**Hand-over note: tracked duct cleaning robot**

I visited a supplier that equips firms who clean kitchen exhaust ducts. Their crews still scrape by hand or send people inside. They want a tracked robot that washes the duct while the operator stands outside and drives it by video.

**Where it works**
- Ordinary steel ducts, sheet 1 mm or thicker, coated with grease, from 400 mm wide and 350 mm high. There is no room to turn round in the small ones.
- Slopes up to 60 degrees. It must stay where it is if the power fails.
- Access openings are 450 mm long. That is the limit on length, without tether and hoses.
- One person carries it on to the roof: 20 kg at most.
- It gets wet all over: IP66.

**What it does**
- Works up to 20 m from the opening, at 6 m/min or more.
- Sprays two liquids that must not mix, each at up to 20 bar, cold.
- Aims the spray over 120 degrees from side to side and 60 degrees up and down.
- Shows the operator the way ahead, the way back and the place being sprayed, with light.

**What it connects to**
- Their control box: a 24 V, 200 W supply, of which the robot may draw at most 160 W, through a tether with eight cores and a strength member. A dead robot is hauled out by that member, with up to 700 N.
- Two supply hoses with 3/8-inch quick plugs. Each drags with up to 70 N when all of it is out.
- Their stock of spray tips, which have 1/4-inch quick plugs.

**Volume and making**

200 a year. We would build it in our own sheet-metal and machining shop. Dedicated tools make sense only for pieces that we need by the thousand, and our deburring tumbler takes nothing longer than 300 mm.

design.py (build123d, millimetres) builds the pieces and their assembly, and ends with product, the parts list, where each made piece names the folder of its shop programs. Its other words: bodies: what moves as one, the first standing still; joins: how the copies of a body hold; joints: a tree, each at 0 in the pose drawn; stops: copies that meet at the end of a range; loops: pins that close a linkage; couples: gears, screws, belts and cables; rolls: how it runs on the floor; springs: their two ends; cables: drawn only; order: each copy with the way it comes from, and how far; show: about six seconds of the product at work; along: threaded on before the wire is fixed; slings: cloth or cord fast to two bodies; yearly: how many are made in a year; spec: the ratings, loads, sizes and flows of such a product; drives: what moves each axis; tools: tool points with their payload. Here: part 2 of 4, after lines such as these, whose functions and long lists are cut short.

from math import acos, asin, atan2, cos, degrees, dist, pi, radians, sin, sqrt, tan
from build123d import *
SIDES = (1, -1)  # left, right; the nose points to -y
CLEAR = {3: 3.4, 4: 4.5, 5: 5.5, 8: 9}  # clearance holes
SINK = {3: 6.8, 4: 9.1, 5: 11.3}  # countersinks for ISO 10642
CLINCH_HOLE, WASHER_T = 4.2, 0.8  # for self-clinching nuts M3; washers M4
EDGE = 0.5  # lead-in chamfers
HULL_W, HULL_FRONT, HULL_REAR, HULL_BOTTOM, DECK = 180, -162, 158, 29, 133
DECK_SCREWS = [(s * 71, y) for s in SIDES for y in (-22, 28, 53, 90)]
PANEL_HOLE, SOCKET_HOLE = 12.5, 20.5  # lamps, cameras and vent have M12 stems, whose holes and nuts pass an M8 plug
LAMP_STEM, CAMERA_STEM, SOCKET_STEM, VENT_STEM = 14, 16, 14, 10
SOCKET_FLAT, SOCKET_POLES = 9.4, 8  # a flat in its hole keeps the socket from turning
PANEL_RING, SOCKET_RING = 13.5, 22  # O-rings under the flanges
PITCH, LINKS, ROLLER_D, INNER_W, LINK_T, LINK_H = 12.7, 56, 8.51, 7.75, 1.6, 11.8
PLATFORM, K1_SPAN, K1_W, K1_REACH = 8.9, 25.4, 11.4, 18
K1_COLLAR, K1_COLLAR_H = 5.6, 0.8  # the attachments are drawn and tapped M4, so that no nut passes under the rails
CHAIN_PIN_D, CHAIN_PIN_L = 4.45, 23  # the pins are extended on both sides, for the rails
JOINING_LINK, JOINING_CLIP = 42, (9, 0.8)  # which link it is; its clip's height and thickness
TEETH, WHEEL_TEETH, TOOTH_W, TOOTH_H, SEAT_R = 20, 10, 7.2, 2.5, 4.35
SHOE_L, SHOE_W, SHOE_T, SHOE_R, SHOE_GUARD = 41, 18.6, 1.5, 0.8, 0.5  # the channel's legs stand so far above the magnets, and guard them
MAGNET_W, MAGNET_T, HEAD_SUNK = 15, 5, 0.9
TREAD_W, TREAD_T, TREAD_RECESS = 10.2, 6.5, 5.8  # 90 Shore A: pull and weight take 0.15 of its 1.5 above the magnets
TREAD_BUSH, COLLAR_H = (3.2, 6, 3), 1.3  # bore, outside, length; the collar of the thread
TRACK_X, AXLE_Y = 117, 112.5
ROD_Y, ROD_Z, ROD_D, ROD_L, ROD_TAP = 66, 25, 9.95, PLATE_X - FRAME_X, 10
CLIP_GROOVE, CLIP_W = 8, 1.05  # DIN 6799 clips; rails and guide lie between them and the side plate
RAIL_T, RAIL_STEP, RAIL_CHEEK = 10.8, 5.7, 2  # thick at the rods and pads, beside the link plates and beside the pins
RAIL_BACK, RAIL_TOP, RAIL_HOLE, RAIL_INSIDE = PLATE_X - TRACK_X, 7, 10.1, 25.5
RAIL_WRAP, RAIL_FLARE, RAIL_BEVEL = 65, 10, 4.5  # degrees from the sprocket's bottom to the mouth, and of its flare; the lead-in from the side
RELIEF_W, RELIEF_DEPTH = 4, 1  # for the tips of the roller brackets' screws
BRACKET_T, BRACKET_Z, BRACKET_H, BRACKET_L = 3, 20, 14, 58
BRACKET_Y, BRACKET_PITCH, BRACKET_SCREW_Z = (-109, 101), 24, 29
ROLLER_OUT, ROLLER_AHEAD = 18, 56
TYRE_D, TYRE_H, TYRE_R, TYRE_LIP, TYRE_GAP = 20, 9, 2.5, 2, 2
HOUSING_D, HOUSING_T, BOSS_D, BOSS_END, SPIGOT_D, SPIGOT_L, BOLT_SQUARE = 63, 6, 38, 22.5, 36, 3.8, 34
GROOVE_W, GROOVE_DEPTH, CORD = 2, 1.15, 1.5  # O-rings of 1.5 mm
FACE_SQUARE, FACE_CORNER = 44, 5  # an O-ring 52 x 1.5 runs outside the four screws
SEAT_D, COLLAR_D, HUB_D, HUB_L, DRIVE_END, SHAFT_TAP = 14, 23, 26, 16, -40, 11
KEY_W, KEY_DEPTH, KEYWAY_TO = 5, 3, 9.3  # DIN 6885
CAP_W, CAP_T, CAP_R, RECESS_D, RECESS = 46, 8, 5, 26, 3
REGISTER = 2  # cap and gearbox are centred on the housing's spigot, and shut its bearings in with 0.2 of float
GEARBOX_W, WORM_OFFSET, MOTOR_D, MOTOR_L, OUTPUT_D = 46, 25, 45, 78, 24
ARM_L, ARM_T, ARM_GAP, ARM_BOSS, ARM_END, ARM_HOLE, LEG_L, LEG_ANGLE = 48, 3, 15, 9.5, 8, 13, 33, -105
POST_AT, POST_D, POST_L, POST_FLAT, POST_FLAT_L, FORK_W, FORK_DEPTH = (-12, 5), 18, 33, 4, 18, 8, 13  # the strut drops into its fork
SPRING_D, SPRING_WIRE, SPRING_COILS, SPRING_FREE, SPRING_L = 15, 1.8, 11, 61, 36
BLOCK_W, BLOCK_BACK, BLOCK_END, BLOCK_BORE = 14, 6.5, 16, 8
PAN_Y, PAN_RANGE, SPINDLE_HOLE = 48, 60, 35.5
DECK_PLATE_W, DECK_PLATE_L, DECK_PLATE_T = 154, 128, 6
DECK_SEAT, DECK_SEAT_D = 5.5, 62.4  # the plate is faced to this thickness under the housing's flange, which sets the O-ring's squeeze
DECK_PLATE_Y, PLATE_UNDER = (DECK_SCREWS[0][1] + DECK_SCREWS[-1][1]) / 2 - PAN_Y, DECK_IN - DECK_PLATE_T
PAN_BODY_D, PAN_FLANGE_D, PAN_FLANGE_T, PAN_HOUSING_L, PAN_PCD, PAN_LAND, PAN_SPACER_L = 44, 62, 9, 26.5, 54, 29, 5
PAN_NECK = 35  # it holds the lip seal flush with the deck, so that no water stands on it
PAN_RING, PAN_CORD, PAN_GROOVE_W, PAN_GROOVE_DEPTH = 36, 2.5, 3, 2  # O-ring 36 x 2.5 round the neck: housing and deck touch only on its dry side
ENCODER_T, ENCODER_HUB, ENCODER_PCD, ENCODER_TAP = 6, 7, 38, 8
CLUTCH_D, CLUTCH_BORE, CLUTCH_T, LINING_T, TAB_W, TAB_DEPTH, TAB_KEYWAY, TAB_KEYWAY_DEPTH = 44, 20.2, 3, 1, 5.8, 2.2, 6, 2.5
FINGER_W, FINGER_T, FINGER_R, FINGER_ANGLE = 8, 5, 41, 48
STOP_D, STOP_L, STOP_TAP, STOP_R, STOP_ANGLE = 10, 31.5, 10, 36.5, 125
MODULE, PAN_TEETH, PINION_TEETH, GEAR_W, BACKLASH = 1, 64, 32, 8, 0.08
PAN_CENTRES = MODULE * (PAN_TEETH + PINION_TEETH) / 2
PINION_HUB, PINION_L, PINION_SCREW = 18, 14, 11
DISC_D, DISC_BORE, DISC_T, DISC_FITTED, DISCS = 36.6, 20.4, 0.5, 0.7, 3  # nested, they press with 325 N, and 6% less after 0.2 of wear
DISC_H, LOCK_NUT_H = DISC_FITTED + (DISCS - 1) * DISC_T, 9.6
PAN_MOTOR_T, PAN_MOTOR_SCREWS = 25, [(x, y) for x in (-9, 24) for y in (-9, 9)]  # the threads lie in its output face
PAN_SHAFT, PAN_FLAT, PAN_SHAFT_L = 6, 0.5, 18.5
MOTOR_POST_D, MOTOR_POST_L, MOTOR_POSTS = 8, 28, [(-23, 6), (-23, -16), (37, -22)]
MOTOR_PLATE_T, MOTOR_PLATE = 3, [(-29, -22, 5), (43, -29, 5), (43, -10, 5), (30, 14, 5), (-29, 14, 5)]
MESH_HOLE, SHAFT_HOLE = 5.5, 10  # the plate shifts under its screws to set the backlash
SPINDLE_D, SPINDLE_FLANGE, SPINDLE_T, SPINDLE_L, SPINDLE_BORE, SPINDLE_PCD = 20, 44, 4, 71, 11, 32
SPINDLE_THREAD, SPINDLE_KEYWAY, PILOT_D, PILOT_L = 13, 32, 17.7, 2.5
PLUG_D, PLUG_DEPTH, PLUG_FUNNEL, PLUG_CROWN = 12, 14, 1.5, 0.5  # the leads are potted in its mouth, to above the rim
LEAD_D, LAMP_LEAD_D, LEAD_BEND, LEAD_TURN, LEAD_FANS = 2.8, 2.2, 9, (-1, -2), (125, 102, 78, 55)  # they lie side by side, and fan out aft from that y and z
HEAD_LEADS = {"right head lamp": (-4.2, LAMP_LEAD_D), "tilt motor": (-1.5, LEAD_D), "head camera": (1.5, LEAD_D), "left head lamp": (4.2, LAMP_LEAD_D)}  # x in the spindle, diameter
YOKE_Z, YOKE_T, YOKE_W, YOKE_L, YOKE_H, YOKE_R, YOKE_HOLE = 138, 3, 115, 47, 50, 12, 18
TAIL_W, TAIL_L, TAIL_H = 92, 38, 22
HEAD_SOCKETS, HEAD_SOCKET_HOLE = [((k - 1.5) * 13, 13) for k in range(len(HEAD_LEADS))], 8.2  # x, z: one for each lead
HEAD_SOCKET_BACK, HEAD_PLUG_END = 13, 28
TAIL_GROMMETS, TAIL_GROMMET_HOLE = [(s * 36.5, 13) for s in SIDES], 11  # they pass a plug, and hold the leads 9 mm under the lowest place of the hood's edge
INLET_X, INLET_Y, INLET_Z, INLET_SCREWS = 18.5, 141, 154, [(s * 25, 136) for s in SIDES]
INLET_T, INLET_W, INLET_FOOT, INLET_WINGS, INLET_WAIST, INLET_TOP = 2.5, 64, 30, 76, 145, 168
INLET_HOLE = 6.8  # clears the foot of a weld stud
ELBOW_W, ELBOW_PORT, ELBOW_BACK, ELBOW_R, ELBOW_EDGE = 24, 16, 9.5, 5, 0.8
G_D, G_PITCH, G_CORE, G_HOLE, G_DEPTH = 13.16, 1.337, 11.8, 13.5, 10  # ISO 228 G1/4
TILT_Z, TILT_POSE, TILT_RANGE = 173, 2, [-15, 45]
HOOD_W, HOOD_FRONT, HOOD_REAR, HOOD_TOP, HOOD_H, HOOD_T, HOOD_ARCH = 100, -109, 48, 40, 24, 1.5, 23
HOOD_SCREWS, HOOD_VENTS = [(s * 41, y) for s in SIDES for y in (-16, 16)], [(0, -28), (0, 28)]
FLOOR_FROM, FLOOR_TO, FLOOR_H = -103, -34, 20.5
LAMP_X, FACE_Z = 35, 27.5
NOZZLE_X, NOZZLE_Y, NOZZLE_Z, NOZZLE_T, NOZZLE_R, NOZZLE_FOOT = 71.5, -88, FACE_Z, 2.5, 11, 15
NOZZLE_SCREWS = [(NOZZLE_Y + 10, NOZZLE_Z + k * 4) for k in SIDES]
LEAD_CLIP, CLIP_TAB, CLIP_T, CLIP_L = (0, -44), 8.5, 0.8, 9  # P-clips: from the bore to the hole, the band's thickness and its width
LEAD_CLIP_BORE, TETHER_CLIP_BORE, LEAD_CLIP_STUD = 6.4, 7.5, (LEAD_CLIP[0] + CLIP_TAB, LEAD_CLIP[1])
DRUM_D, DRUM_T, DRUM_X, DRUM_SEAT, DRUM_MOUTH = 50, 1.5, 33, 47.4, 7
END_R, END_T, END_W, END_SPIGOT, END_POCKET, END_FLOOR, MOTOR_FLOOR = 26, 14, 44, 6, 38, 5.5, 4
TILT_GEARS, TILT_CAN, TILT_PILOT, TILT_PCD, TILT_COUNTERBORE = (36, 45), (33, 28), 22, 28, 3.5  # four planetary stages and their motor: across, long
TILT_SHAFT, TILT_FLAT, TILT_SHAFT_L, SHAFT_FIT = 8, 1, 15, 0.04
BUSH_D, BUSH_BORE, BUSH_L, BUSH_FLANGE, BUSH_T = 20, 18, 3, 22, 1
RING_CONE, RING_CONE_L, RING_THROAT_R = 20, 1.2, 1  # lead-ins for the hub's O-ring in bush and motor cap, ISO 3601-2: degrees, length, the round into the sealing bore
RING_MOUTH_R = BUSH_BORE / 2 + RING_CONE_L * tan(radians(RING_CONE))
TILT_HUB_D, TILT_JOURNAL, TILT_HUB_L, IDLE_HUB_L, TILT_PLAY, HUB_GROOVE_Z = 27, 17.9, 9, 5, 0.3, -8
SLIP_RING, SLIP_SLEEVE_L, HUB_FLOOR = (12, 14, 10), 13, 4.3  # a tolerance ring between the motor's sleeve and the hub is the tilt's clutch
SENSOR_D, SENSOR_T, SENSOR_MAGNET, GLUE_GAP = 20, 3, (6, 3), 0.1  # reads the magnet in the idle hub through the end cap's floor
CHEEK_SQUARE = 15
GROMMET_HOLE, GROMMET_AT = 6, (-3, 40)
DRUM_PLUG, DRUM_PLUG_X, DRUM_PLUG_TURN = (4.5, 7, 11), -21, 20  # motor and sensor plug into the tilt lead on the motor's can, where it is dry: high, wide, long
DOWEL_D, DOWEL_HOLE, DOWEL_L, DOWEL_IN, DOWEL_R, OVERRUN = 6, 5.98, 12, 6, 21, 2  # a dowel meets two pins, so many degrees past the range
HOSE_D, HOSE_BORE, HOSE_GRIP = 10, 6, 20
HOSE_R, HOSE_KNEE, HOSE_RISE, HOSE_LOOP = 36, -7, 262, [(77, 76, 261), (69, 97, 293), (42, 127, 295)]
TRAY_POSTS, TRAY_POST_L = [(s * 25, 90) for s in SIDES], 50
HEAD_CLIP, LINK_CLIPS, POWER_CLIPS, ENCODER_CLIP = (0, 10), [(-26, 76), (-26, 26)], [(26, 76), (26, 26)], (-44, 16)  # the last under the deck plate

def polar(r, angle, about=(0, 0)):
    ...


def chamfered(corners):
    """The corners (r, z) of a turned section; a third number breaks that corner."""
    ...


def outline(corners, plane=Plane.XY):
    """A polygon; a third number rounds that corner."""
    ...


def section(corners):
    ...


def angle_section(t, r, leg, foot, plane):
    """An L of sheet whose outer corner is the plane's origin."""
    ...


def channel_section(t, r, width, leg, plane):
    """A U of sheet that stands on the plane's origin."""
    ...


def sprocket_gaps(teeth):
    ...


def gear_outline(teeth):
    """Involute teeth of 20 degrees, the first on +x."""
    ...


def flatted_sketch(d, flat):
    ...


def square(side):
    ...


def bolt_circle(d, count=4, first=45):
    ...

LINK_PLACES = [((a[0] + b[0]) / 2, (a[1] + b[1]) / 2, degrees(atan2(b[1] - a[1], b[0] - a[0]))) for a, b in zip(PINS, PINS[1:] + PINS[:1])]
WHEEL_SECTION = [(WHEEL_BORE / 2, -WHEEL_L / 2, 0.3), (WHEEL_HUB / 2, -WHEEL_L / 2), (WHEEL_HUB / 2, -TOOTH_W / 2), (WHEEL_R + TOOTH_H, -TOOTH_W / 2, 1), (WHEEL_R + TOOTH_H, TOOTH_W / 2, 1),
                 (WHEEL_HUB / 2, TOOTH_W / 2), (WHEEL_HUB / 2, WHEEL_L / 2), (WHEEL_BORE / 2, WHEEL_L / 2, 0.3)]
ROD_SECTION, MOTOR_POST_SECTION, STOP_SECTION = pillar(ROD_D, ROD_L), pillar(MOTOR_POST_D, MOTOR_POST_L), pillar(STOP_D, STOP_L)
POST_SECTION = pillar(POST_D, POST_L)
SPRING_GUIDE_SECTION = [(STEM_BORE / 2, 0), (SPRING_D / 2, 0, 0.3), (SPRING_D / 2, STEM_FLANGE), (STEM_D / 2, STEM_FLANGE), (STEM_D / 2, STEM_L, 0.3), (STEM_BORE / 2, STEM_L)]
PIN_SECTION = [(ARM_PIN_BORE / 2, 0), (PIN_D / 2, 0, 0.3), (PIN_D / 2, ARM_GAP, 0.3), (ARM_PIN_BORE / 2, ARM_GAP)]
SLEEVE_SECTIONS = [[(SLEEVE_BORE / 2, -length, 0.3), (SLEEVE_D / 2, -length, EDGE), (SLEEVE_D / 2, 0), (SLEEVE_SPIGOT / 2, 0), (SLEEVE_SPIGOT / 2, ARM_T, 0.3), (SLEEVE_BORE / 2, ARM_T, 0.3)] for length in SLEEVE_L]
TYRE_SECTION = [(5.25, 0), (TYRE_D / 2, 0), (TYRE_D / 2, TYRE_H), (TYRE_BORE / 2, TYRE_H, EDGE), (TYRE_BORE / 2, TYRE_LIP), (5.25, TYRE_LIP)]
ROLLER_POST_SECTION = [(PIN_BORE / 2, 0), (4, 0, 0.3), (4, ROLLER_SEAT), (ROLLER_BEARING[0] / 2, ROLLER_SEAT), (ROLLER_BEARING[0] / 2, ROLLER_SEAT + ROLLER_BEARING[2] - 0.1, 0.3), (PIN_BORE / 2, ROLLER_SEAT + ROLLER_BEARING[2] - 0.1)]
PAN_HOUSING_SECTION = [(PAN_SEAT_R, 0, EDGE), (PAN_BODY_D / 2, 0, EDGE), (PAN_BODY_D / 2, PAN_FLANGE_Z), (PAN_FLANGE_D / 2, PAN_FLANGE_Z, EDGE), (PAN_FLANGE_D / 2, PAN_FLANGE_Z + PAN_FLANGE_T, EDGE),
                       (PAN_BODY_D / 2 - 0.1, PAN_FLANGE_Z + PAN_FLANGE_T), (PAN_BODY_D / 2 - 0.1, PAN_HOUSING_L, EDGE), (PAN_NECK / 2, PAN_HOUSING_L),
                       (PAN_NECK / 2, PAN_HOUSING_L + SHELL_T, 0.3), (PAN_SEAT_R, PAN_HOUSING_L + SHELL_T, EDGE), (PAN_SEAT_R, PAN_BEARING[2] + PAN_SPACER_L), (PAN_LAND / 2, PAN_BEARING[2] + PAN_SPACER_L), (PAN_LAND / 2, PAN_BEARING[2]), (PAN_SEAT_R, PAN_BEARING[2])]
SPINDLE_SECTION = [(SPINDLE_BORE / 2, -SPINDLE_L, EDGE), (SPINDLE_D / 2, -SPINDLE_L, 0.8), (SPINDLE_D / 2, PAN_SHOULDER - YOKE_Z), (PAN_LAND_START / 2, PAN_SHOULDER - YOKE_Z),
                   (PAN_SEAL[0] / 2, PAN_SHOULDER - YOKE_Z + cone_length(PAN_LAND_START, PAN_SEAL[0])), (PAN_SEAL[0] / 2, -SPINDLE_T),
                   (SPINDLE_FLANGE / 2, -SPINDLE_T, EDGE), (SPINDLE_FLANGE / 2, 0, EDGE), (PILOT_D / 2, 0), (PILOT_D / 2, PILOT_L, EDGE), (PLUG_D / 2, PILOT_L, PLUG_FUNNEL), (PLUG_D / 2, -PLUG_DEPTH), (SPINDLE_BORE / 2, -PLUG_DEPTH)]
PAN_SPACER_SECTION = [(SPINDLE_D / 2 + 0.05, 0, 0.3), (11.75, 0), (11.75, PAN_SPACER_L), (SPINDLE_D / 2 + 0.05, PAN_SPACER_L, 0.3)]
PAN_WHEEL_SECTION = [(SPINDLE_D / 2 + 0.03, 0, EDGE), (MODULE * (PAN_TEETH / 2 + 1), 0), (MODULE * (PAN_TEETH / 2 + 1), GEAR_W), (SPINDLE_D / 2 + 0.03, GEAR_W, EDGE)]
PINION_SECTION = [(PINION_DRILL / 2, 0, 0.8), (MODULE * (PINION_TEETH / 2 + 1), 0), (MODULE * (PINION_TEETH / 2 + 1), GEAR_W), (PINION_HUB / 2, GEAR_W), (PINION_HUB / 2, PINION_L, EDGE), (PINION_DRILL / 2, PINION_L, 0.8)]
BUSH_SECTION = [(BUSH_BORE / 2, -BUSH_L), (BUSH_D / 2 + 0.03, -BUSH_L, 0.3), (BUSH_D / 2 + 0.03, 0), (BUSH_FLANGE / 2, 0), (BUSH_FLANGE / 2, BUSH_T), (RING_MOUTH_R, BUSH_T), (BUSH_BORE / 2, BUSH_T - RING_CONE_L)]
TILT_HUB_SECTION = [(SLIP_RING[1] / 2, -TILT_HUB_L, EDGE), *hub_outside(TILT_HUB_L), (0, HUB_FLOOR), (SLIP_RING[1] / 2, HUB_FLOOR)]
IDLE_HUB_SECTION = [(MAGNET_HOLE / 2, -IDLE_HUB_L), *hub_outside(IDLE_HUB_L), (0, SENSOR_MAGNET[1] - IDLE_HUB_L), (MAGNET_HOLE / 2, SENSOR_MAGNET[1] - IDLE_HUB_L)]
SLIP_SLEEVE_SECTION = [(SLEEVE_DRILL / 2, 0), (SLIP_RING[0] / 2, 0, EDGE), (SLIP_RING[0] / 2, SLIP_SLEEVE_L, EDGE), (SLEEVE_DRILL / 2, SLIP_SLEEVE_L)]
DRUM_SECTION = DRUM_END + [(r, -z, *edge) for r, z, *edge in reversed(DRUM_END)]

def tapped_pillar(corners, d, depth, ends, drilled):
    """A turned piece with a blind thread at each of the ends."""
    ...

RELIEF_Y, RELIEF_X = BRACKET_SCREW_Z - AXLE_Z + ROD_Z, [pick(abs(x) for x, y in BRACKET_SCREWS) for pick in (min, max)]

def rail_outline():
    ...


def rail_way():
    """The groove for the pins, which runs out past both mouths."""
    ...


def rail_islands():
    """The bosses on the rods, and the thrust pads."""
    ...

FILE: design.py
def make_chain_rail():
    """Its origin lies between the rods, on its back; the groove for the chain's pins opens toward +z."""
    with BuildPart() as rail:
        extrude(rail_outline(), RAIL_STEP, dir=(0, 0, 1))
        chamfer(rail.edges().group_by(Axis.Z)[-1].filter_by(GeomType.LINE).group_by(SortBy.LENGTH)[0], RAIL_BEVEL)
        extrude(rail_islands(), RAIL_T, dir=(0, 0, 1))
        with BuildSketch(Plane.XY.offset(RAIL_CHEEK)):
            add(rail_way())
        extrude(amount=RAIL_T, dir=(0, 0, 1), mode=Mode.SUBTRACT)
        with BuildSketch():
            with Locations(*[(s * sum(RELIEF_X) / 2, RELIEF_Y) for s in SIDES]):
                SlotCenterToCenter(RELIEF_X[1] - RELIEF_X[0], RELIEF_W)
        extrude(amount=RELIEF_DEPTH, mode=Mode.SUBTRACT)
        with Locations((-ROD_Y, 0), (ROD_Y, 0)):
            Hole(RAIL_HOLE / 2)
    return rail.part


def make_post():
    """The spring's seat faces +x."""
    with BuildPart() as post:
        add(tapped_pillar(POST_SECTION, 4, ROD_TAP, [0], 2))
        with Locations((POST_FLAT, 0, POST_L)):
            Box(POST_D, POST_D, POST_FLAT_L, align=(Align.MIN, Align.CENTER, Align.MAX), mode=Mode.SUBTRACT)
        with Locations((0, 0, POST_L)):
            Box(2 * POST_D, FORK_W, FORK_DEPTH, align=(Align.CENTER, Align.CENTER, Align.MAX), mode=Mode.SUBTRACT)
    return post.part


def make_tension_arm():
    ends = [(ARM_L, 0), polar(LEG_L, LEG_ANGLE)]
    with BuildPart() as arm:
        with BuildSketch() as sketch:
            Circle(ARM_BOSS)
            for x, y in ends:
                SlotCenterPoint((x / 2, y / 2), (x, y), 2 * ARM_END)
            fillet([v for v in sketch.vertices() if dist((v.X, v.Y), (0, 0)) < 2 * ARM_END and (v.Y < 0 or v.X > 0)], 3)
        extrude(amount=ARM_T)
        Hole(ARM_HOLE / 2)
        with Locations(*ends):
            Hole(CLEAR[5] / 2)
    return arm.part


def make_spring_block():
    """It swivels on the leg's pin, about z; the adjusting screw runs along +x."""
    with BuildPart() as block:
        with Locations((-BLOCK_BACK, 0)):
            Box(BLOCK_BACK + BLOCK_END, BLOCK_W, BLOCK_W, align=(Align.MIN, Align.CENTER, Align.CENTER))
        Hole(BLOCK_BORE / 2)
        with Locations(Plane.YZ.offset(BLOCK_END)):
            Hole(2.5, BLOCK_END)
    return block.part


def make_spring_guide():
    return turned(SPRING_GUIDE_SECTION)


def make_tension_wheel():
    with BuildPart() as wheel:
        revolve(section(WHEEL_SECTION), Axis.Z)
        extrude(sprocket_gaps(WHEEL_TEETH), TOOTH_W, dir=(0, 0, 1), both=True, mode=Mode.SUBTRACT)
    return wheel.part


def turned(corners):
    with BuildPart() as piece:
        revolve(section(corners), Axis.Z)
    return piece.part


def ring(bore, d, length):
    with BuildPart() as piece:
        with BuildSketch():
            Circle(d / 2)
            Circle(bore / 2, mode=Mode.SUBTRACT)
        extrude(amount=length)
    return piece.part


def make_arm_pin():
    return turned(PIN_SECTION)


def make_inner_sleeve():
    return turned(SLEEVE_SECTIONS[0])


def make_outer_sleeve():
    return turned(SLEEVE_SECTIONS[1])


def make_tension_spring():
    return ring(SPRING_D - 2 * SPRING_WIRE, SPRING_D, SPRING_L)


def make_shoe_channel():
    with BuildPart() as channel:
        extrude(channel_section(SHOE_T, SHOE_R, SHOE_W, SHOE_T + MAGNET_T + SHOE_GUARD, Plane.YZ), SHOE_L / 2, both=True)
        with BuildSketch():
            Circle((3 + SHOE_T) / 2)
        extrude(amount=-COLLAR_H)
        with GridLocations(K1_SPAN, 0, 2, 1):
            Hole(CLEAR[4] / 2)
        Hole(1.5)
    return channel.part


def make_tread():
    with BuildPart() as tread:
        with BuildSketch():
            RectangleRounded(TREAD_W, MAGNET_W, EDGE)
        extrude(amount=TREAD_T)
        chamfer(tread.faces().sort_by(Axis.Z)[0].edges(), 0.4)
        Hole(TREAD_BUSH[1] / 2, TREAD_BUSH[2])
        Hole(TREAD_RECESS / 2)
    return tread.part


# ---------------------------------------------------------------- corner rollers

HORN_ROOT, HORN_OUT, HORN_TIP = 2 * BRACKET_T, ROLLER_OUT + 6.5, ROLLER_AHEAD + 6.5
HORN = [(HORN_ROOT, -BRACKET_L / 2), (10, -BRACKET_L / 2, 3), (HORN_OUT, BRACKET_L / 2 + 4, 40), (HORN_OUT, HORN_TIP, 6), (13, HORN_TIP, 5),
        (6, ROLLER_AHEAD - 6, 2), (6, ROLLER_AHEAD - 13, 2), (9, ROLLER_AHEAD - 16, 3), (9, BRACKET_L / 2, 2), (HORN_ROOT, BRACKET_L / 2)]
BRACKET_HOLES = [(k * BRACKET_PITCH, BRACKET_SCREW_Z - BRACKET_Z) for k in (-1, 0, 1)]


def roller_bracket(way):
    """Its horn points along way * y."""
    with BuildPart() as bracket:
        extrude(angle_section(BRACKET_T, BRACKET_T, BRACKET_H, HORN_ROOT + 1, Plane.XZ), BRACKET_L / 2, both=True)
        extrude(outline([(x, way * y, *r) for x, y, *r in HORN]), BRACKET_T, dir=(0, 0, 1))
        fillet(bracket.edges().filter_by(Axis.X).group_by(Axis.Z)[-1], 2)
        with Locations((ROLLER_OUT, way * ROLLER_AHEAD)):
            Hole(2)
        with Locations(Plane.YZ), Locations(*BRACKET_HOLES):
            Hole(CLEAR[3] / 2)
    return bracket.part


def make_roller_bracket_a():
    return roller_bracket(1)


def make_roller_bracket_b():
    return roller_bracket(-1)


def make_roller_tyre():
    with BuildPart() as tyre:
        revolve(section(TYRE_SECTION), Axis.Z)
        fillet(tyre.edges().filter_by(GeomType.CIRCLE).group_by(SortBy.RADIUS)[-1], TYRE_R)
    return tyre.part


def make_roller_post():
    return turned(ROLLER_POST_SECTION)


# ---------------------------------------------------------------- pan unit

STOP_POSTS = [polar(STOP_R, 90 + s * STOP_ANGLE) for s in SIDES]
STOP_TURN = STOP_ANGLE - FINGER_ANGLE - degrees(asin((STOP_D + FINGER_W) / 2 / STOP_R))  # where the fingers meet them
MOTOR_POST_HOLES = [(x, y - PAN_CENTRES) for x, y in MOTOR_POSTS]
DECK_PLATE_HOLES, TRAY_POST_HOLES = ([(x, y - PAN_Y) for x, y in spots] for spots in (DECK_SCREWS, TRAY_POSTS))
ENCODER_CLIP_HOLE = (ENCODER_CLIP[0], ENCODER_CLIP[1] - CLIP_TAB - PAN_Y)


def make_deck_plate():
    with BuildPart() as plate:
        with BuildSketch():
            with Locations((0, DECK_PLATE_Y)):
                RectangleRounded(DECK_PLATE_W, DECK_PLATE_L, 6)
        extrude(amount=-DECK_PLATE_T)
        Hole(PAN_BODY_D / 2)
        with BuildSketch(Plane.XY.offset(-DECK_SEAT)):
            Circle(DECK_SEAT_D / 2)
        extrude(amount=-DECK_PLATE_T, mode=Mode.SUBTRACT)
        with Locations(*DECK_PLATE_HOLES):
            Hole(2.5)
        with Locations(*bolt_circle(PAN_PCD)):
            Hole(CLEAR[4] / 2)
        with Locations(ENCODER_CLIP_HOLE):
            Hole(1.5)
        for d, spots in ((4, MOTOR_POST_HOLES + TRAY_POST_HOLES), (5, STOP_POSTS)):
            with Locations(*spots):
                CounterSinkHole(CLEAR[d] / 2, SINK[d] / 2, counter_sink_angle=90)
    return plate.part


def make_stop_post():
    return tapped_pillar(STOP_SECTION, 5, STOP_TAP, [0], 2)


def make_motor_post():
    return tapped_pillar(MOTOR_POST_SECTION, 4, ROD_TAP, [0, MOTOR_POST_L], 2)


def make_motor_plate():
    with BuildPart() as plate:
        extrude(outline(MOTOR_PLATE), MOTOR_PLATE_T, dir=(0, 0, 1))
        Hole(SHAFT_HOLE / 2)
        with Locations(*PAN_MOTOR_SCREWS):
            Hole(CLEAR[3] / 2)
        with Locations(*MOTOR_POSTS):
            Hole(MESH_HOLE / 2)
    return plate.part


def make_pan_housing():
    with BuildPart() as housing:
        revolve(section(PAN_HOUSING_SECTION), Axis.Z)
        with BuildSketch(Plane.XY.offset(PAN_HOUSING_L)):
            Circle(PAN_NECK / 2 + PAN_GROOVE_W)
            Circle(PAN_NECK / 2, mode=Mode.SUBTRACT)
        extrude(amount=-PAN_GROOVE_DEPTH, mode=Mode.SUBTRACT)
        with Locations(*bolt_circle(PAN_PCD)):
            Hole(2)
        with Locations(*bolt_circle(ENCODER_PCD, 2, 0)):
            Hole(1.5, ENCODER_TAP)
            Hole(1.25, ENCODER_TAP + 1.5)
    return housing.part


def make_pan_spindle():
    with BuildPart() as spindle:
        revolve(section(SPINDLE_SECTION), Axis.Z)
        with BuildSketch(Plane.YZ.offset(SPINDLE_D / 2 - TAB_KEYWAY_DEPTH)):
            with Locations((0, -SPINDLE_L)):
                SlotOverall(2 * SPINDLE_KEYWAY + TAB_KEYWAY, TAB_KEYWAY, rotation=90)
        extrude(amount=TAB_KEYWAY_DEPTH, mode=Mode.SUBTRACT)
        with Locations(*bolt_circle(SPINDLE_PCD)):
            Hole(2)
    return spindle.part


def make_pan_spacer():
    return turned(PAN_SPACER_SECTION)


def clutch_washer(fingers):
    with BuildPart() as washer:
        with BuildSketch():
            Circle(CLUTCH_D / 2)
            for turn in fingers:
                SlotOverall(FINGER_R, FINGER_W, rotation=turn, align=(Align.MIN, Align.CENTER))
            Circle(CLUTCH_BORE / 2, mode=Mode.SUBTRACT)
            with Locations((SPINDLE_D / 2 - TAB_DEPTH, 0)):
                Rectangle(2 * TAB_DEPTH, TAB_W, align=(Align.MIN, Align.CENTER))
        extrude(amount=FINGER_T if fingers else CLUTCH_T)
    return washer.part


def make_stop_washer():
    return clutch_washer([90 + s * FINGER_ANGLE for s in SIDES])


def make_tab_washer():
    return clutch_washer([])


def make_clutch_lining():
    return ring(CLUTCH_BORE, CLUTCH_D, LINING_T)


def make_pan_wheel():
    with BuildPart() as wheel:
        extrude(gear_outline(PAN_TEETH), GEAR_W)
        Hole(PAN_WHEEL_SECTION[0][0])
        chamfer(wheel.edges().filter_by(GeomType.CIRCLE).group_by(SortBy.LENGTH)[-1], EDGE)
    return wheel.part


def make_pan_pinion():
    with BuildPart() as pinion:
        extrude(gear_outline(PINION_TEETH), PINION_L)
        revolve(section(PINION_SECTION), Axis.Z, mode=Mode.INTERSECT)
        extrude(flatted_sketch(PAN_SHAFT, PAN_FLAT), PINION_L, dir=(0, 0, 1), mode=Mode.SUBTRACT)
        with BuildSketch(Plane.YZ):
            with Locations((0, PINION_SCREW)):
                Circle(1.5)
        extrude(amount=PINION_HUB, mode=Mode.SUBTRACT)
    return pinion.part


# ---------------------------------------------------------------- yoke and inlets

INLET_WALL = INLET_Y + ELBOW_PORT + INLET_T
YOKE_TOP = YOKE_Z + YOKE_T
ELBOW_OUTLINE = [(-ELBOW_BACK, -ELBOW_BACK, ELBOW_R), (ELBOW_PORT, -ELBOW_BACK, 2), (ELBOW_PORT, ELBOW_PORT, 1), (-ELBOW_BACK, ELBOW_PORT, 2)]


def make_yoke():
    with BuildPart() as yoke:
        extrude(channel_section(YOKE_T, YOKE_T, YOKE_W, YOKE_H, Plane.XZ), YOKE_L / 2, both=True)
        fillet(yoke.edges().filter_by(Axis.X).group_by(Axis.Z)[-1], YOKE_R)
        extrude(angle_section(YOKE_T, YOKE_T, TAIL_H, TAIL_L, Plane((0, TAIL_L, 0), (0, -1, 0), (-1, 0, 0))), TAIL_W / 2, both=True)
        fillet(yoke.edges().filter_by(Axis.Y).filter_by_position(Axis.Z, TAIL_H - 0.1, TAIL_H + 0.1), YOKE_T)
        Hole(YOKE_HOLE / 2)
        with Locations(*bolt_circle(SPINDLE_PCD)):
            Hole(CLEAR[4] / 2)
        for d, spots in ((HEAD_SOCKET_HOLE, HEAD_SOCKETS), (TAIL_GROMMET_HOLE, TAIL_GROMMETS)):
            with Locations(Plane.XZ.offset(YOKE_T - TAIL_L)), Locations(*spots):
                Hole(d / 2, YOKE_T)
        for s in SIDES:
            with Locations(Plane((s * YOKE_W / 2, 0, TILT_Z - YOKE_Z), (0, s, 0), (s, 0, 0))), Locations(*square(CHEEK_SQUARE)):
                CounterSinkHole(CLEAR[3] / 2, SINK[3] / 2, YOKE_T, 90)
    return yoke.part


def make_inlet_bracket():
    """Its origin is the outer corner; the foot points to +y."""
    waist, top = INLET_WAIST - DECK, INLET_TOP - DECK
    wing = [(INLET_W / 2, waist - 4), (INLET_WINGS / 2, waist, 2), (INLET_WINGS / 2, top, 6)]
    with BuildPart() as bracket:
        extrude(angle_section(INLET_T, INLET_T, waist, INLET_FOOT, Plane.YZ), INLET_W / 2, both=True)
        fillet(bracket.edges().filter_by(Axis.Z).group_by(Axis.Y)[-1], 2)
        extrude(outline(wing + [(-x, *rest) for x, *rest in reversed(wing)], Plane.XZ), INLET_T, dir=(0, 1, 0))
        with Locations(*[(x, INLET_WALL - y) for x, y in INLET_SCREWS]):
            Hole(INLET_HOLE / 2)
        with Locations(Plane.XZ), Locations(*[(s * INLET_X, INLET_Z - DECK) for s in SIDES]):
            Hole(G_HOLE / 2)
    return bracket.part


def make_elbow():
    """Its origin is where the two ports, on +x and +y, cross."""
    port = ELBOW_PORT
    with BuildPart() as elbow:
        extrude(outline(ELBOW_OUTLINE), ELBOW_W / 2, both=True)
        chamfer(elbow.faces().filter_by(Axis.Z).edges(), ELBOW_EDGE)
        for way in ((1, 0, 0), (0, 1, 0)):
            with BuildSketch(Plane(Vector(way) * port, z_dir=way)):
                Circle(G_D / 2)
            extrude(amount=-G_DEPTH, mode=Mode.SUBTRACT)
            with BuildSketch(Plane(Vector(way) * port, z_dir=way)):
                Circle(G_CORE / 2)
            extrude(amount=-port - 3, mode=Mode.SUBTRACT)
    return elbow.part


# ---------------------------------------------------------------- head

END_TOP = HOOD_TOP - HOOD_T
END_OUTLINE = [polar(END_R, 5), (END_W / 2, END_TOP), (-END_W / 2, END_TOP), polar(END_R, 175)]
END_GROOVE_Z, END_TAP, BUSH_SEAT, IDLE_SEAT = -4, 8, BUSH_L + 0.2, IDLE_HUB_L - BUSH_T - TILT_PLAY + EDGE
DOWEL_AT = polar(DOWEL_R, 270 - sum(TILT_RANGE) / 2 - TILT_POSE)  # in the end cap
STOP_PINS = [polar(DOWEL_R, 270 + s * ((TILT_RANGE[1] - TILT_RANGE[0]) / 2 + OVERRUN + 2 * degrees(asin(DOWEL_D / 2 / DOWEL_R)))) for s in SIDES]  # on the cheek


def drum_cap_outline():
    with BuildSketch() as sketch:
        with BuildLine():
            Polyline(END_OUTLINE)
            ThreePointArc(END_OUTLINE[-1], (0, -END_R), END_OUTLINE[0])
        make_face()
    return sketch.sketch

def drum_cap(motor):
    """z = 0 is the shoulder for the drum, and +y is up."""
    with BuildPart() as cap:
        extrude(drum_cap_outline(), END_T, dir=(0, 0, 1))
        revolve(section([(0, 0), (0, -END_SPIGOT), (DRUM_SEAT / 2 - 0.1, -END_SPIGOT, EDGE), (DRUM_SEAT / 2 - 0.1, END_GROOVE_Z), (DRUM_SEAT / 2 - GROOVE_DEPTH, END_GROOVE_Z),
                         (DRUM_SEAT / 2 - GROOVE_DEPTH, END_GROOVE_Z + GROOVE_W), (DRUM_SEAT / 2 - 0.1, END_GROOVE_Z + GROOVE_W), (DRUM_SEAT / 2 - 0.1, 0)]), Axis.Z)
        with Locations((0, 0, -END_SPIGOT)):
            Hole(END_POCKET / 2, END_SPIGOT + (MOTOR_FLOOR if motor else END_FLOOR))
        if motor:
            with Locations((0, 0, MOTOR_FLOOR)):
                Hole(TILT_PILOT / 2 + 0.025, 2)
            with Locations((0, 0, END_T)):
                CounterBoreHole(BUSH_BORE / 2, BUSH_D / 2, BUSH_SEAT)
                with Locations(*bolt_circle(TILT_PCD)):
                    CounterBoreHole(CLEAR[3] / 2, 3, TILT_COUNTERBORE)
            mouth = END_T - BUSH_SEAT
            revolve(outline([(0, mouth), (0, MOTOR_FLOOR), (BUSH_BORE / 2, MOTOR_FLOOR), (BUSH_BORE / 2, mouth - RING_CONE_L, RING_THROAT_R), (RING_MOUTH_R, mouth)], Plane.XZ), Axis.Z, mode=Mode.SUBTRACT)
        else:
            with Locations((0, 0, END_FLOOR)):
                Hole((SENSOR_D + GLUE_GAP) / 2, SENSOR_T)
            with Locations((0, 0, END_T)):
                Hole(BUSH_D / 2, IDLE_SEAT)
                with Locations(DOWEL_AT):
                    Hole(DOWEL_HOLE / 2, DOWEL_IN + 1)
        with Locations(Plane.XZ.offset(-END_TOP)), Locations(*[(y, x - DRUM_X) for x, y in HOOD_SCREWS[:2]]):
            Hole(1.5, END_TAP)
            Hole(1.25, END_TAP + 1.5)
    return cap.part


def make_motor_cap():
    return drum_cap(True)


def make_end_cap():
    return drum_cap(False)


def make_drum():
    with BuildPart() as drum:
        revolve(section(DRUM_SECTION), Axis.Z)
        with BuildSketch(Plane.YZ):
            with Locations((0, GROMMET_AT[0])):
                Circle(GROMMET_HOLE / 2)
        extrude(amount=DRUM_D, mode=Mode.SUBTRACT)
    return drum.part


def make_tilt_bush():
    return turned(BUSH_SECTION)


def make_tilt_hub():
    with BuildPart() as hub:
        revolve(section(TILT_HUB_SECTION), Axis.Z)
        with BuildSketch(Plane.XY.offset(HUB_GROOVE_Z)):
            Circle(BUSH_BORE)
            Circle(BUSH_BORE / 2 - GROOVE_DEPTH, mode=Mode.SUBTRACT)
        extrude(amount=GROOVE_W, mode=Mode.SUBTRACT)
        with Locations(*square(CHEEK_SQUARE)):
            Hole(1.5)
    return hub.part


def make_idle_hub():
    with BuildPart() as hub:
        revolve(section(IDLE_HUB_SECTION), Axis.Z)
        with Locations(*square(CHEEK_SQUARE)):
            Hole(1.5)
    return hub.part


def make_slip_sleeve():
    with BuildPart() as sleeve:
        revolve(section(SLIP_SLEEVE_SECTION), Axis.Z)
        extrude(flatted_sketch(TILT_SHAFT, TILT_FLAT), SLIP_SLEEVE_L, dir=(0, 0, 1), mode=Mode.SUBTRACT)
    return sleeve.part


def make_hood():
    bend, foot, w = 2 * HOOD_T, HOOD_TOP - HOOD_H, HOOD_W / 2
    with BuildPart() as hood:
        extrude(channel_section(HOOD_T, HOOD_T, HOOD_W, HOOD_H, Plane((0, HOOD_REAR, HOOD_TOP), (1, 0, 0), (0, 1, 0))), HOOD_REAR - HOOD_FRONT - bend - 0.5, dir=(0, -1, 0))
        extrude(angle_section(HOOD_T, HOOD_T, HOOD_H, bend + 2, Plane((0, HOOD_FRONT, HOOD_TOP), (0, 1, 0), (-1, 0, 0))), w - bend - 0.5, both=True)
        with Locations((0, HOOD_FRONT, foot)):
            Box(HOOD_W - 2 * HOOD_T - 1, HOOD_T, HOOD_H - bend - 0.5, align=(Align.CENTER, Align.MIN, Align.MIN))
            with GridLocations(HOOD_W - HOOD_T, 0, 2, 1):
                Box(HOOD_T, bend + 2, HOOD_H - bend - 0.5, align=(Align.CENTER, Align.MIN, Align.MIN))
        fillet(hood.edges().filter_by(Axis.X).group_by(Axis.Y)[-1].group_by(Axis.Z)[0], 8)
        with Locations(Plane.YZ):
            Hole(HOOD_ARCH, HOOD_W)
            with Locations(*NOZZLE_SCREWS):
                Hole(CLEAR[3] / 2, HOOD_W)
        with Locations(Plane.XZ.offset(-HOOD_FRONT)), Locations(*[(k * LAMP_X, FACE_Z) for k in (-1, 0, 1)]):
            Hole(PANEL_HOLE / 2, HOOD_T)
        with Locations((0, 0, HOOD_TOP)), Locations(*HOOD_SCREWS, *HOOD_VENTS):
            Hole(CLEAR[3] / 2, HOOD_T)
    return hood.part


def make_hood_floor():
    with BuildPart() as floor:
        extrude(channel_section(HOOD_T, HOOD_T, HOOD_W - 2 * HOOD_T, FLOOR_H, Plane((0, FLOOR_TO, HOOD_TOP - HOOD_H), (1, 0, 0), (0, -1, 0))), FLOOR_TO - FLOOR_FROM, dir=(0, -1, 0))
        fillet(floor.edges().filter_by(Axis.X).group_by(Axis.Z)[-1], 2)
        with Locations(Plane.YZ), Locations(*NOZZLE_SCREWS):
            Hole(CLINCH_HOLE / 2, HOOD_W)
        with Locations(LEAD_CLIP_STUD):
            Hole(1.5)
    return floor.part


def make_nozzle_bracket():
    """Its origin is the outer corner; the ear points to +x and the foot to +y."""
    reach = NOZZLE_X - HOOD_W / 2
    with BuildPart() as bracket:
        extrude(angle_section(NOZZLE_T, NOZZLE_T, NOZZLE_FOOT, reach, Plane.XY), NOZZLE_R, both=True)
        fillet(bracket.edges().filter_by(Axis.X).group_by(Axis.Y)[-1], 2)
        with BuildSketch(Plane.XZ):
            with Locations((reach, 0)):
                Circle(NOZZLE_R)
        extrude(amount=-NOZZLE_T)
        with Locations(Plane.XZ), Locations((reach, 0)):
            Hole(G_HOLE / 2)
        with Locations(Plane.YZ), Locations(*[(y - NOZZLE_Y, z - NOZZLE_Z) for y, z in NOZZLE_SCREWS]):
            Hole(CLEAR[3] / 2)
    return bracket.part


# ---------------------------------------------------------------- bought parts

NUT_SIZES = {3: (5.5, 2.4), 4: (7, 3.2), 5: (8, 4.7), 12: (18, 6)}  # across flats, height
PAN_HEADS = {3: (5.6, 2.4), 4: (8, 3.1), 5: (9.5, 3.7)}  # ISO 7045: across, high
FOOTED = (Align.CENTER, Align.CENTER, Align.MIN)


def screw(kind, d, length):
    """ISO 7380 button, ISO 10642 countersunk or ISO 4026 set screw."""
    r, key = d / 2, {3: 2, 4: 2.5, 5: 3}[d]
    shank = [(0, -length), (r, -length, 0.12 * d)]
    with BuildPart() as piece:
        if kind == "sunk":
            revolve(section(shank + [(r, -0.62 * d), (1.12 * d, 0), (0, 0)]), Axis.Z)
        elif kind == "set":
            revolve(section(shank + [(r, 0), (0, 0)]), Axis.Z)
        else:
            with BuildSketch(Plane.XZ):
                with BuildLine():
                    Polyline((0.39 * d, 0.55 * d), (0, 0.55 * d), *chamfered(shank + [(r, 0)]), (0.95 * d, 0), (0.95 * d, 0.08 * d))
                    ThreePointArc((0.95 * d, 0.08 * d), (0.72 * d, 0.38 * d), (0.39 * d, 0.55 * d))
                make_face()
            revolve(axis=Axis.Z)
        with BuildSketch(Plane.XY.offset(0.55 * d if kind == "button" else 0)):
            RegularPolygon((r if kind == "set" else key) / 2, 6, major_radius=False)
        extrude(amount=-0.35 * d, mode=Mode.SUBTRACT)
    return piece.part


def pan_screw(d, length, sealing=True):
    """A self-sealing one has a hexagon socket, and a groove for its O-ring under the head; a plain one has a cross recess."""
    r, (across, high) = d / 2, PAN_HEADS[d]
    groove = [(0.53 * d, 0), (0.53 * d, 0.195 * d), (0.845 * d, 0.195 * d), (0.845 * d, 0)] * sealing
    with BuildPart() as piece:
        revolve(outline([*chamfered([(0, -length), (r, -length, 0.12 * d), (r, 0)]), *groove, (across / 2, 0), (across / 2, high, 0.5 * high), (0, high)], Plane.XZ), Axis.Z)
        with BuildSketch(Plane.XY.offset(high)):
            if sealing:
                RegularPolygon(0.31 * d, 6, major_radius=False)
            else:
                with PolarLocations(0, 2, angular_range=180):
                    Rectangle(d, 0.7)
        extrude(amount=-0.45 * d, mode=Mode.SUBTRACT)
    return piece.part


def screw_seal(d):
    with BuildPart() as piece:
        with Locations((0, 0, 0.0975 * d)):
            Torus(0.6875 * d, d / 8)
    return piece.part


def weld_stud(d, length):
    """ISO 13918, for capacitor discharge."""
    return turned([(0, 0), (d / 2 + 0.75, 0), (d / 2 + 0.75, 0.8), (d / 2, 0.8), (d / 2, length, EDGE), (0, length)])


def clinch_stud(d, length):
    return turned([(0, 0), (d / 2, 0), (d / 2, length, 0.12 * d), (0, length)])


def make_e_clip():
    """It opens toward +x."""
    with BuildPart() as clip:
        with BuildSketch():
            Circle(8)
            Circle(CLIP_GROOVE / 2, mode=Mode.SUBTRACT)
            Rectangle(8, 7, align=(Align.MIN, Align.CENTER), mode=Mode.SUBTRACT)
        extrude(amount=1)
    return clip.part


def p_clip(bore):
    """The leads run along y; the tab points to +x."""
    r = bore / 2 + CLIP_T
    with BuildPart() as clip:
        with BuildSketch(Plane.XZ):
            with Locations((0, r)):
                Circle(r)
            Rectangle(CLIP_TAB + CLIP_L / 2, 2 * CLIP_T, align=(Align.MIN, Align.MIN))
            with Locations((0, r)):
                Circle(bore / 2, mode=Mode.SUBTRACT)
        extrude(amount=CLIP_L / 2, both=True)
        with Locations((CLIP_TAB, 0)):
            Hole(CLEAR[3] / 2)
    return clip.part


def make_tray_post():
    with BuildPart() as post:
        with BuildSketch():
            RegularPolygon(NUT_SIZES[4][0] / 2, 6, major_radius=False)
        extrude(amount=TRAY_POST_L)
        with Locations((0, 0, 0), (0, 0, TRAY_POST_L)):
            Hole(2, ROD_TAP)
    return post.part


def make_drum_plug():
    """A mated pair with its foam pad, which lies on the can; z is the can's axis."""
    (high, wide, long), r = DRUM_PLUG, TILT_CAN[0] / 2
    with BuildPart() as plug:
        Box(r + high, wide, long, align=(Align.MIN, Align.CENTER, Align.CENTER))
        Hole(r)
    return plug.part


def nut(d, flats=None, height=None, nylon=0):
    flats, height = (flats, height) if flats else NUT_SIZES[d]
    with BuildPart() as piece:
        with BuildSketch():
            RegularPolygon(flats / 2, 6, major_radius=False)
        extrude(amount=height)
        if nylon:
            Cylinder(0.47 * flats, height + nylon, align=FOOTED)
        Hole(d / 2)
    return piece.part


def bearing(bore, d, width):
    """Its inner and its outer ring."""
    between = bore + 0.32 * (d - bore)
    return turned([(bore / 2, 0, 0.3), (between / 2, 0), (between / 2, width), (bore / 2, width, 0.3)]), turned([(between / 2, 0), (d / 2, 0, 0.3), (d / 2, width, 0.3), (between / 2, width)])


def lip_seal(bore, d, width):
    return turned([(bore / 2, 1), (bore / 2 + 1.5, 0), (d / 2 + 0.1, 0, EDGE), (d / 2 + 0.1, width), (bore / 2 + 1, width), (bore / 2, 2)])


def o_ring(bore, cord=CORD):
    with BuildPart() as piece:
        Torus((bore + cord) / 2, cord / 2)
    return piece.part


def make_housing_ring():
    path = RectangleRounded(FACE_SQUARE, FACE_SQUARE, FACE_CORNER).wire()
    with BuildPart() as piece:
        with BuildSketch(Plane(path @ 0, z_dir=path % 0)):
            Circle(CORD / 2)
        sweep(path=path)
    return piece.part


def flange_groove(bore):
    """The corners (r, z) of the groove for an O-ring under a flange."""
    inner, outer = ((bore + CORD + s * GROOVE_W) / 2 for s in (-1, 1))
    return [(inner, 0), (inner, GROOVE_DEPTH), (outer, GROOVE_DEPTH), (outer, 0)]


def key(length, square_end=False):
    with BuildPart() as piece:
        with BuildSketch(Plane.YZ.offset(SEAT_D / 2 - KEY_DEPTH)):
            SlotOverall(length, KEY_W, rotation=90)
            if square_end:
                Rectangle(KEY_W, length / 2, align=(Align.CENTER, Align.MIN))
        extrude(amount=KEY_W)
    return piece.part


def make_chain():
    """x and y are the robot's y and z."""
    inner, outer = INNER_W / 2, INNER_W / 2 + LINK_T + 0.15
    with BuildPart() as inner_link:
        with BuildSketch(Plane.XY.offset(inner), Plane.XY.offset(-inner - LINK_T)):
            with GridLocations(PITCH, 0, 2, 1):
                Circle(LINK_H / 2)
            Rectangle(PITCH, 8.5)
        extrude(amount=LINK_T)
        with GridLocations(PITCH, 0, 2, 1):
            Cylinder(ROLLER_D / 2, INNER_W)
    with BuildPart() as outer_link:
        with BuildSketch(Plane.XY.offset(outer)):
            SlotCenterToCenter(PITCH, 10.2)
            Rectangle(K1_W, PLATFORM, align=(Align.CENTER, Align.MIN))
        extrude(amount=LINK_T)
        with BuildSketch(Plane.XZ.offset(-PLATFORM)):
            with Locations((0, outer)):
                Rectangle(K1_W, K1_REACH - outer, align=(Align.CENTER, Align.MIN))
        extrude(amount=LINK_T)
        with Locations(Plane.XZ.offset(-PLATFORM)), Locations((0, K1_SPAN / 2)):
            Cylinder(K1_COLLAR / 2, LINK_T + K1_COLLAR_H, align=FOOTED)
            Hole(2, LINK_T + K1_COLLAR_H)
        mirror(about=Plane.XY)
        with GridLocations(PITCH, 0, 2, 1):
            Cylinder(CHAIN_PIN_D / 2, CHAIN_PIN_L)
    with BuildPart() as chain:
        add([Pos(y, z) * Rot(0, 0, turn) * (inner_link if k % 2 else outer_link).part for k, (y, z, turn) in enumerate(LINK_PLACES)])
        with BuildSketch(Plane.XY.offset(outer + LINK_T)):
            with Locations(LINK_PLACES[JOINING_LINK][:2]):
                SlotCenterToCenter(PITCH, JOINING_CLIP[0], rotation=LINK_PLACES[JOINING_LINK][2])
        extrude(amount=JOINING_CLIP[1])
    return chain.part


def make_magnet():
    with BuildPart() as magnet:
        extrude(outline([(-MAGNET_W / 2, 0, SHOE_R), (MAGNET_W / 2, 0, SHOE_R), (MAGNET_W / 2, MAGNET_T), (-MAGNET_W / 2, MAGNET_T)], Plane.YZ), MAGNET_W / 2, both=True)
        with Locations((0, 0, MAGNET_T)):
            CounterSinkHole(CLEAR[4] / 2, 4.48 + HEAD_SUNK, counter_sink_angle=90)
    return magnet.part


def make_drive_gearbox():
    """The hollow output lies along z, and the motor points to -x."""
    w = GEARBOX_W / 2
    with BuildPart() as case:
        extrude(outline([(-w, -w, 5), (w, -w, 5), (w, w + WORM_OFFSET, 8), (-w, w + WORM_OFFSET, 3)]), w, both=True)
        with BuildSketch(Plane.YZ.offset(-w)):
            with Locations((WORM_OFFSET, 0)):
                Circle(MOTOR_D / 2)
        extrude(amount=-MOTOR_L)
        fillet(case.faces().sort_by(Axis.X)[0].edges(), 3)
        Hole(OUTPUT_D / 2 + 0.1)
        with Locations((0, 0, w), (0, 0, -w)):
            CounterBoreHole(RECESS_D / 2, SPIGOT_D / 2, REGISTER, RECESS)
            with Locations(*square(BOLT_SQUARE)):
                Hole(2, 10)
    return case.part


def make_drive_output():
    with BuildPart() as output:
        Cylinder(OUTPUT_D / 2, GEARBOX_W - 2 * RECESS)
        Hole(SEAT_D / 2)
        Box(KEYWAY_TO, KEY_W, GEARBOX_W, align=(Align.MIN, Align.CENTER, Align.CENTER), mode=Mode.SUBTRACT)
    return output.part


def make_pan_gearbox():
    with BuildPart() as case:
        extrude(outline([(-15, -16, 3), (31, -16, 1), (31, 16, 1), (-15, 16, 3)]), PAN_MOTOR_T, dir=(0, 0, 1))
        with BuildSketch(Plane.YZ.offset(31)):
            with Locations((-3, PAN_MOTOR_T / 2)):
                Circle(12.2)
        extrude(amount=31)
        Hole(PAN_SHAFT / 2 + 0.05, 10)
        with Locations(*PAN_MOTOR_SCREWS):
            Hole(1.5, 8)
    return case.part


def flatted_shaft(d, flat, inside, length):
    """A motor's shaft, with its flat toward +x."""
    with BuildPart() as shaft:
        with Locations((0, 0, -inside)):
            Cylinder(d / 2, inside + length, align=FOOTED)
        with Locations((d / 2 - flat, 0, 1)):
            Box(d, d, length, align=(Align.MIN, Align.CENTER, Align.MIN), mode=Mode.SUBTRACT)
    return shaft.part


def make_tilt_gearbox():
    (d, gears), (can_d, can) = TILT_GEARS, TILT_CAN
    with BuildPart() as case:
        revolve(section([(0, -gears - can), (can_d / 2, -gears - can, 1), (can_d / 2, -gears), (d / 2, -gears, EDGE), (d / 2, 0, EDGE), (TILT_PILOT / 2, 0), (TILT_PILOT / 2, 1.8),
                         (TILT_SHAFT / 2 + 0.05, 1.8), (TILT_SHAFT / 2 + 0.05, -10), (0, -10)]), Axis.Z)
        with Locations(*bolt_circle(TILT_PCD)):
            Hole(1.5, 7)
    return case.part


def make_encoder_case():
    with BuildPart() as case:
        Cylinder(PAN_BODY_D / 2 + 2, ENCODER_T, align=FOOTED)
        Hole(13.5)
        with Locations((0, 0, ENCODER_T)), Locations(*bolt_circle(ENCODER_PCD, 2, 0)):
            CounterSinkHole(CLEAR[3] / 2, SINK[3] / 2, counter_sink_angle=90)
    return case.part


def make_lock_nut():
    with BuildPart() as piece:
        revolve(section([(SPINDLE_D / 2, 0), (16, 0, 1), (16, LOCK_NUT_H, EDGE), (SPINDLE_D / 2, LOCK_NUT_H)]), Axis.Z)
        with PolarLocations(16, 4, 45):
            Box(4, 4, 3 * LOCK_NUT_H, mode=Mode.SUBTRACT)
    return piece.part


def make_disc_spring():
    inner, outer, rise = DISC_BORE / 2, DISC_D / 2, DISC_FITTED - DISC_T
    return turned([(inner, 0), (inner + EDGE, 0), (outer - EDGE, rise), (outer, rise), (outer, DISC_FITTED), (outer - EDGE, DISC_FITTED), (inner + EDGE, DISC_T), (inner, DISC_T)])


def make_cable_seal():
    """Resin, as it sets in the spindle's mouth; its origin is the spindle's."""
    r, (y, z) = PLUG_D / 2 - 0.02, LEAD_TURN
    with BuildPart() as plug:
        revolve(section([(0, -PLUG_DEPTH), (r, -PLUG_DEPTH), (r, PILOT_L - PLUG_FUNNEL), (r + PLUG_FUNNEL, PILOT_L), (r, PILOT_L + PLUG_CROWN), (0, PILOT_L + PLUG_CROWN)]), Axis.Z)
        for (x, d), fan in zip(HEAD_LEADS.values(), LEAD_FANS):
            with BuildSketch(Plane.XY.offset(z)) as lead:
                with Locations((x, y)):
                    Circle(d / 2)
            extrude(amount=-PLUG_DEPTH, mode=Mode.SUBTRACT)
            revolve(lead.sketch.faces(), Axis((*polar(LEAD_BEND, fan, (x, y)), z), (*polar(1, fan + 90), 0)), 90, mode=Mode.SUBTRACT)
    return plug.part


def eye_bolt(d, length, collar, ring_r, wire_r, height):
    with BuildPart() as bolt:
        revolve(section([(0, -length), (d / 2, -length, 0.1 * d), (d / 2, 0), (collar / 2, 0), (collar / 2, 0.2 * d), (d / 2, 0.7 * d), (0, 0.7 * d)]), Axis.Z)
        with Locations((0, 0, height)):
            Torus(ring_r, wire_r, rotation=(90, 0, 0))
    return bolt.part


def make_vent():
    with BuildPart() as vent:
        revolve(section([(3, -VENT_STEM), (6, -VENT_STEM, EDGE), (6, 0), *flange_groove(PANEL_RING), (9, 0), (9, 3), (7.5, 3), (7.5, 6, 1), (0, 6), (0, 2), (3, 2)]), Axis.Z)
    return vent.part


def make_head_socket():
    """IEC 61076-2-104, M8: the lead leaves toward -z."""
    return turned([(0, -HEAD_SOCKET_BACK), (3, -HEAD_SOCKET_BACK, 1), (3, -7), (4, -7, EDGE), (4, 0), (5.5, 0), (5.5, 2, 0.3), (4, 2), (4, 9, EDGE), (0, 9)])


def make_head_plug():
    """Its origin is that of its socket."""
    return turned([(4, 3), (5, 3, 0.3), (5, 11, 0.3), (4.5, 11), (4.5, 22), (2.5, HEAD_PLUG_END), (0, HEAD_PLUG_END), (0, 9), (4, 9)])


def make_lamp():
    """A flange, and a bezel with two ribs."""
    ribs = [corner for z in (3.2, 5) for corner in ((9, z), (9.8, z, 0.3), (9.8, z + 1.1, 0.3), (9, z + 1.1))]
    return turned([(0, -LAMP_STEM), (6, -LAMP_STEM, EDGE), (6, 0), *flange_groove(PANEL_RING), (10.5, 0), (10.5, 2.5, EDGE), (9, 2.5), *ribs, (9, 7, 0.4), (7.5, 7), (7.5, 5), (0, 5)])


def make_camera_lens():
    with BuildPart() as lens:
        revolve(outline([(0, 8), (5, 8), (5, 9.5, 1.4), (0, 9.5)], Plane.XZ), Axis.Z)
    return lens.part


def make_lamp_lens():
    with BuildPart() as lens:
        revolve(outline([(0, 5), (7.5, 5), (7.5, 9, 3.5), (0, 9)], Plane.XZ), Axis.Z)
    return lens.part


def make_tether_socket():
    with BuildPart() as socket:
        revolve(section([(0, -SOCKET_STEM), (10, -SOCKET_STEM, EDGE), (10, 0), *flange_groove(SOCKET_RING), (13.5, 0), (13.5, 3, EDGE), (10.5, 3), (10.5, 15, EDGE), (8, 15), (8, 6), (0, 6)]), Axis.Z)
        with Locations((0, 0, 6)), PolarLocations(4.5, SOCKET_POLES):
            Cylinder(0.75, 6, align=FOOTED)
        with Locations((0, 8, 6)):
            Box(2, 2, 9, align=FOOTED)
        with Locations((0, 0.2 - SOCKET_FLAT, 0)):
            Box(SOCKET_HOLE, 2, SOCKET_STEM, align=(Align.CENTER, Align.MAX, Align.MAX), mode=Mode.SUBTRACT)
    return socket.part


def fitting(corners, flats, hex_from, hex_to, ribs=None):
    """A turned fitting with a hexagon, and grip ribs as (r, from, to)."""
    with BuildPart() as piece:
        revolve(section(corners), Axis.Z)
        with BuildSketch(Plane.XY.offset(hex_from)):
            RegularPolygon(flats / 2, 6, major_radius=False)
            Circle(flats / 2 - 1, mode=Mode.SUBTRACT)
        extrude(amount=hex_to - hex_from)
        if ribs:
            with Locations((0, 0, ribs[1])), PolarLocations(ribs[0], 12):
                Box(1, 1.6, ribs[2] - ribs[1], align=FOOTED, mode=Mode.SUBTRACT)
    return piece.part


G_R, SOCKET_L, SOCKET_THREAD, TAIL_HEX, BULKHEAD_NUT, BARB = G_D / 2, 35, 21, 17, 9, 0.4


def make_nozzle_socket():
    """Takes the 1/4-inch plug of a spray tip."""
    return fitting([(3, -SOCKET_THREAD), (G_R, -SOCKET_THREAD, 0.8), (G_R, 0), (9.2, 0), (9.2, 15), (11.5, 15, 1), (11.5, 18), (11, 18), (11, 28), (11.5, 28), (11.5, 31, 1), (9, 31), (9, SOCKET_L, EDGE),
                    (5.9, SOCKET_L, EDGE), (5.9, 17), (3, 17)], 19, 0.5, 11, (11, 19, 27))


def inlet_coupling(length):
    """Takes a 3/8-inch plug."""
    sleeve = length - 19
    return fitting([(3.5, -11), (G_R, -11, 0.8), (G_R, 0), (10.5, 0), (10.5, 11), (12, 11, 1), (12, sleeve - 2), (11, sleeve - 2), (11, sleeve), (13.5, sleeve, 1), (13.5, length - 3, 1), (11, length - 3), (11, length, EDGE),
                    (7.5, length, EDGE), (7.5, length - 22), (3.5, length - 22)], 22, 0.5, 10, (13.5, sleeve + 3, length - 6))


def hose_tail(male):
    ridges = [(HOSE_BORE / 2 + rise, TAIL_HEX + HOSE_GRIP - 4 * k) for k in (3, 2, 1) for rise in (0, BARB)]
    barb = [(8.2, 0), (8.2, TAIL_HEX), (HOSE_BORE / 2, TAIL_HEX), *ridges, (HOSE_BORE / 2 - 0.2, TAIL_HEX + HOSE_GRIP), (2, TAIL_HEX + HOSE_GRIP)]
    thread = [(2, -9), (G_R, -9, 0.8), (G_R, 0)] if male else [(2, 12), (G_R, 12), (G_R, 0)]
    return fitting(thread + barb, 17, 0.5, TAIL_HEX - 0.5)


def make_tip_collar():
    with BuildPart() as collar:
        with BuildSketch(Plane.XY.offset(11)) as sketch:
            RegularPolygon(14.5, 7, rotation=90)
            fillet(sketch.vertices(), 5)
        extrude(amount=6)
        fillet(collar.faces().sort_by(Axis.Z)[-1].edges(), 1)
        revolve(section([(0, 1), (9, 1, 1), (9, 11), (0, 11)]), Axis.Z)
        Hole(4.5)
    return collar.part


def make_hose_clamp():
    """The screw lies along y, beside the band on +x."""
    r = HOSE_D / 2
    with BuildPart() as clamp:
        Cylinder(r + 0.6, 7)
        with Locations((r + 2.6, 0, 0)):
            Box(5.5, 10, 7)
            Cylinder(1.8, 17, rotation=(90, 0, 0))
        with Locations((r + 2.6, 9, 0)):
            Cylinder(3.2, 4, rotation=(90, 0, 0))
        with Locations((r + 2.6, 11, 0)):
            Box(7, 2, 1, mode=Mode.SUBTRACT)
        Hole(r - 0.3)
    return clamp.part


HEAD = Pos(0, PAN_Y, TILT_Z) * Rot(-TILT_POSE, 0, 0)
TAIL_Y = NOZZLE_Y + NOZZLE_T + BULKHEAD_NUT
HOSE_Y, HOSE_Z = TAIL_Y + TAIL_HEX + 0.5, INLET_Z + ELBOW_PORT + TAIL_HEX + 0.5


def in_head(x, y, z):
    return tuple((HEAD * Pos(x, y, z)).position)


def hose(s):
    start, knee = (in_head(s * NOZZLE_X, y, NOZZLE_Z) for y in (HOSE_Y, HOSE_KNEE))
    corners = [start, knee, *[(s * x, y, z) for x, y, z in HOSE_LOOP], (s * INLET_X, INLET_Y, HOSE_RISE), (s * INLET_X, INLET_Y, HOSE_Z)]
    with BuildPart() as piece:
        with BuildLine() as path:
            FilletPolyline(corners, radius=HOSE_R)
        with BuildSketch(Plane(start, z_dir=Vector(knee) - start)):
            Circle(HOSE_D / 2)
            Circle(HOSE_BORE / 2, mode=Mode.SUBTRACT)
        sweep(path=path.wire())
    return piece.part


# ---------------------------------------------------------------- places

UP, DOWN, AHEAD, ASTERN = (0, 0, 1), (0, 0, -1), (0, -1, 0), (0, 1, 0)
AXLES = [(s, y) for y in (AXLE_Y, -AXLE_Y) for s in SIDES]  # left rear, right rear, left front, right front
CORNERS = [(s, y) for y in BRACKET_Y for s in SIDES]  # left front, right front, left rear, right rear
SHOES = [Location(Plane((s * TRACK_X, y, z), (1, 0, 0), (0, *polar(1, turn + 90)))) * Pos(0, 0, PLATFORM) for s in SIDES for y, z, turn in LINK_PLACES[::2]]
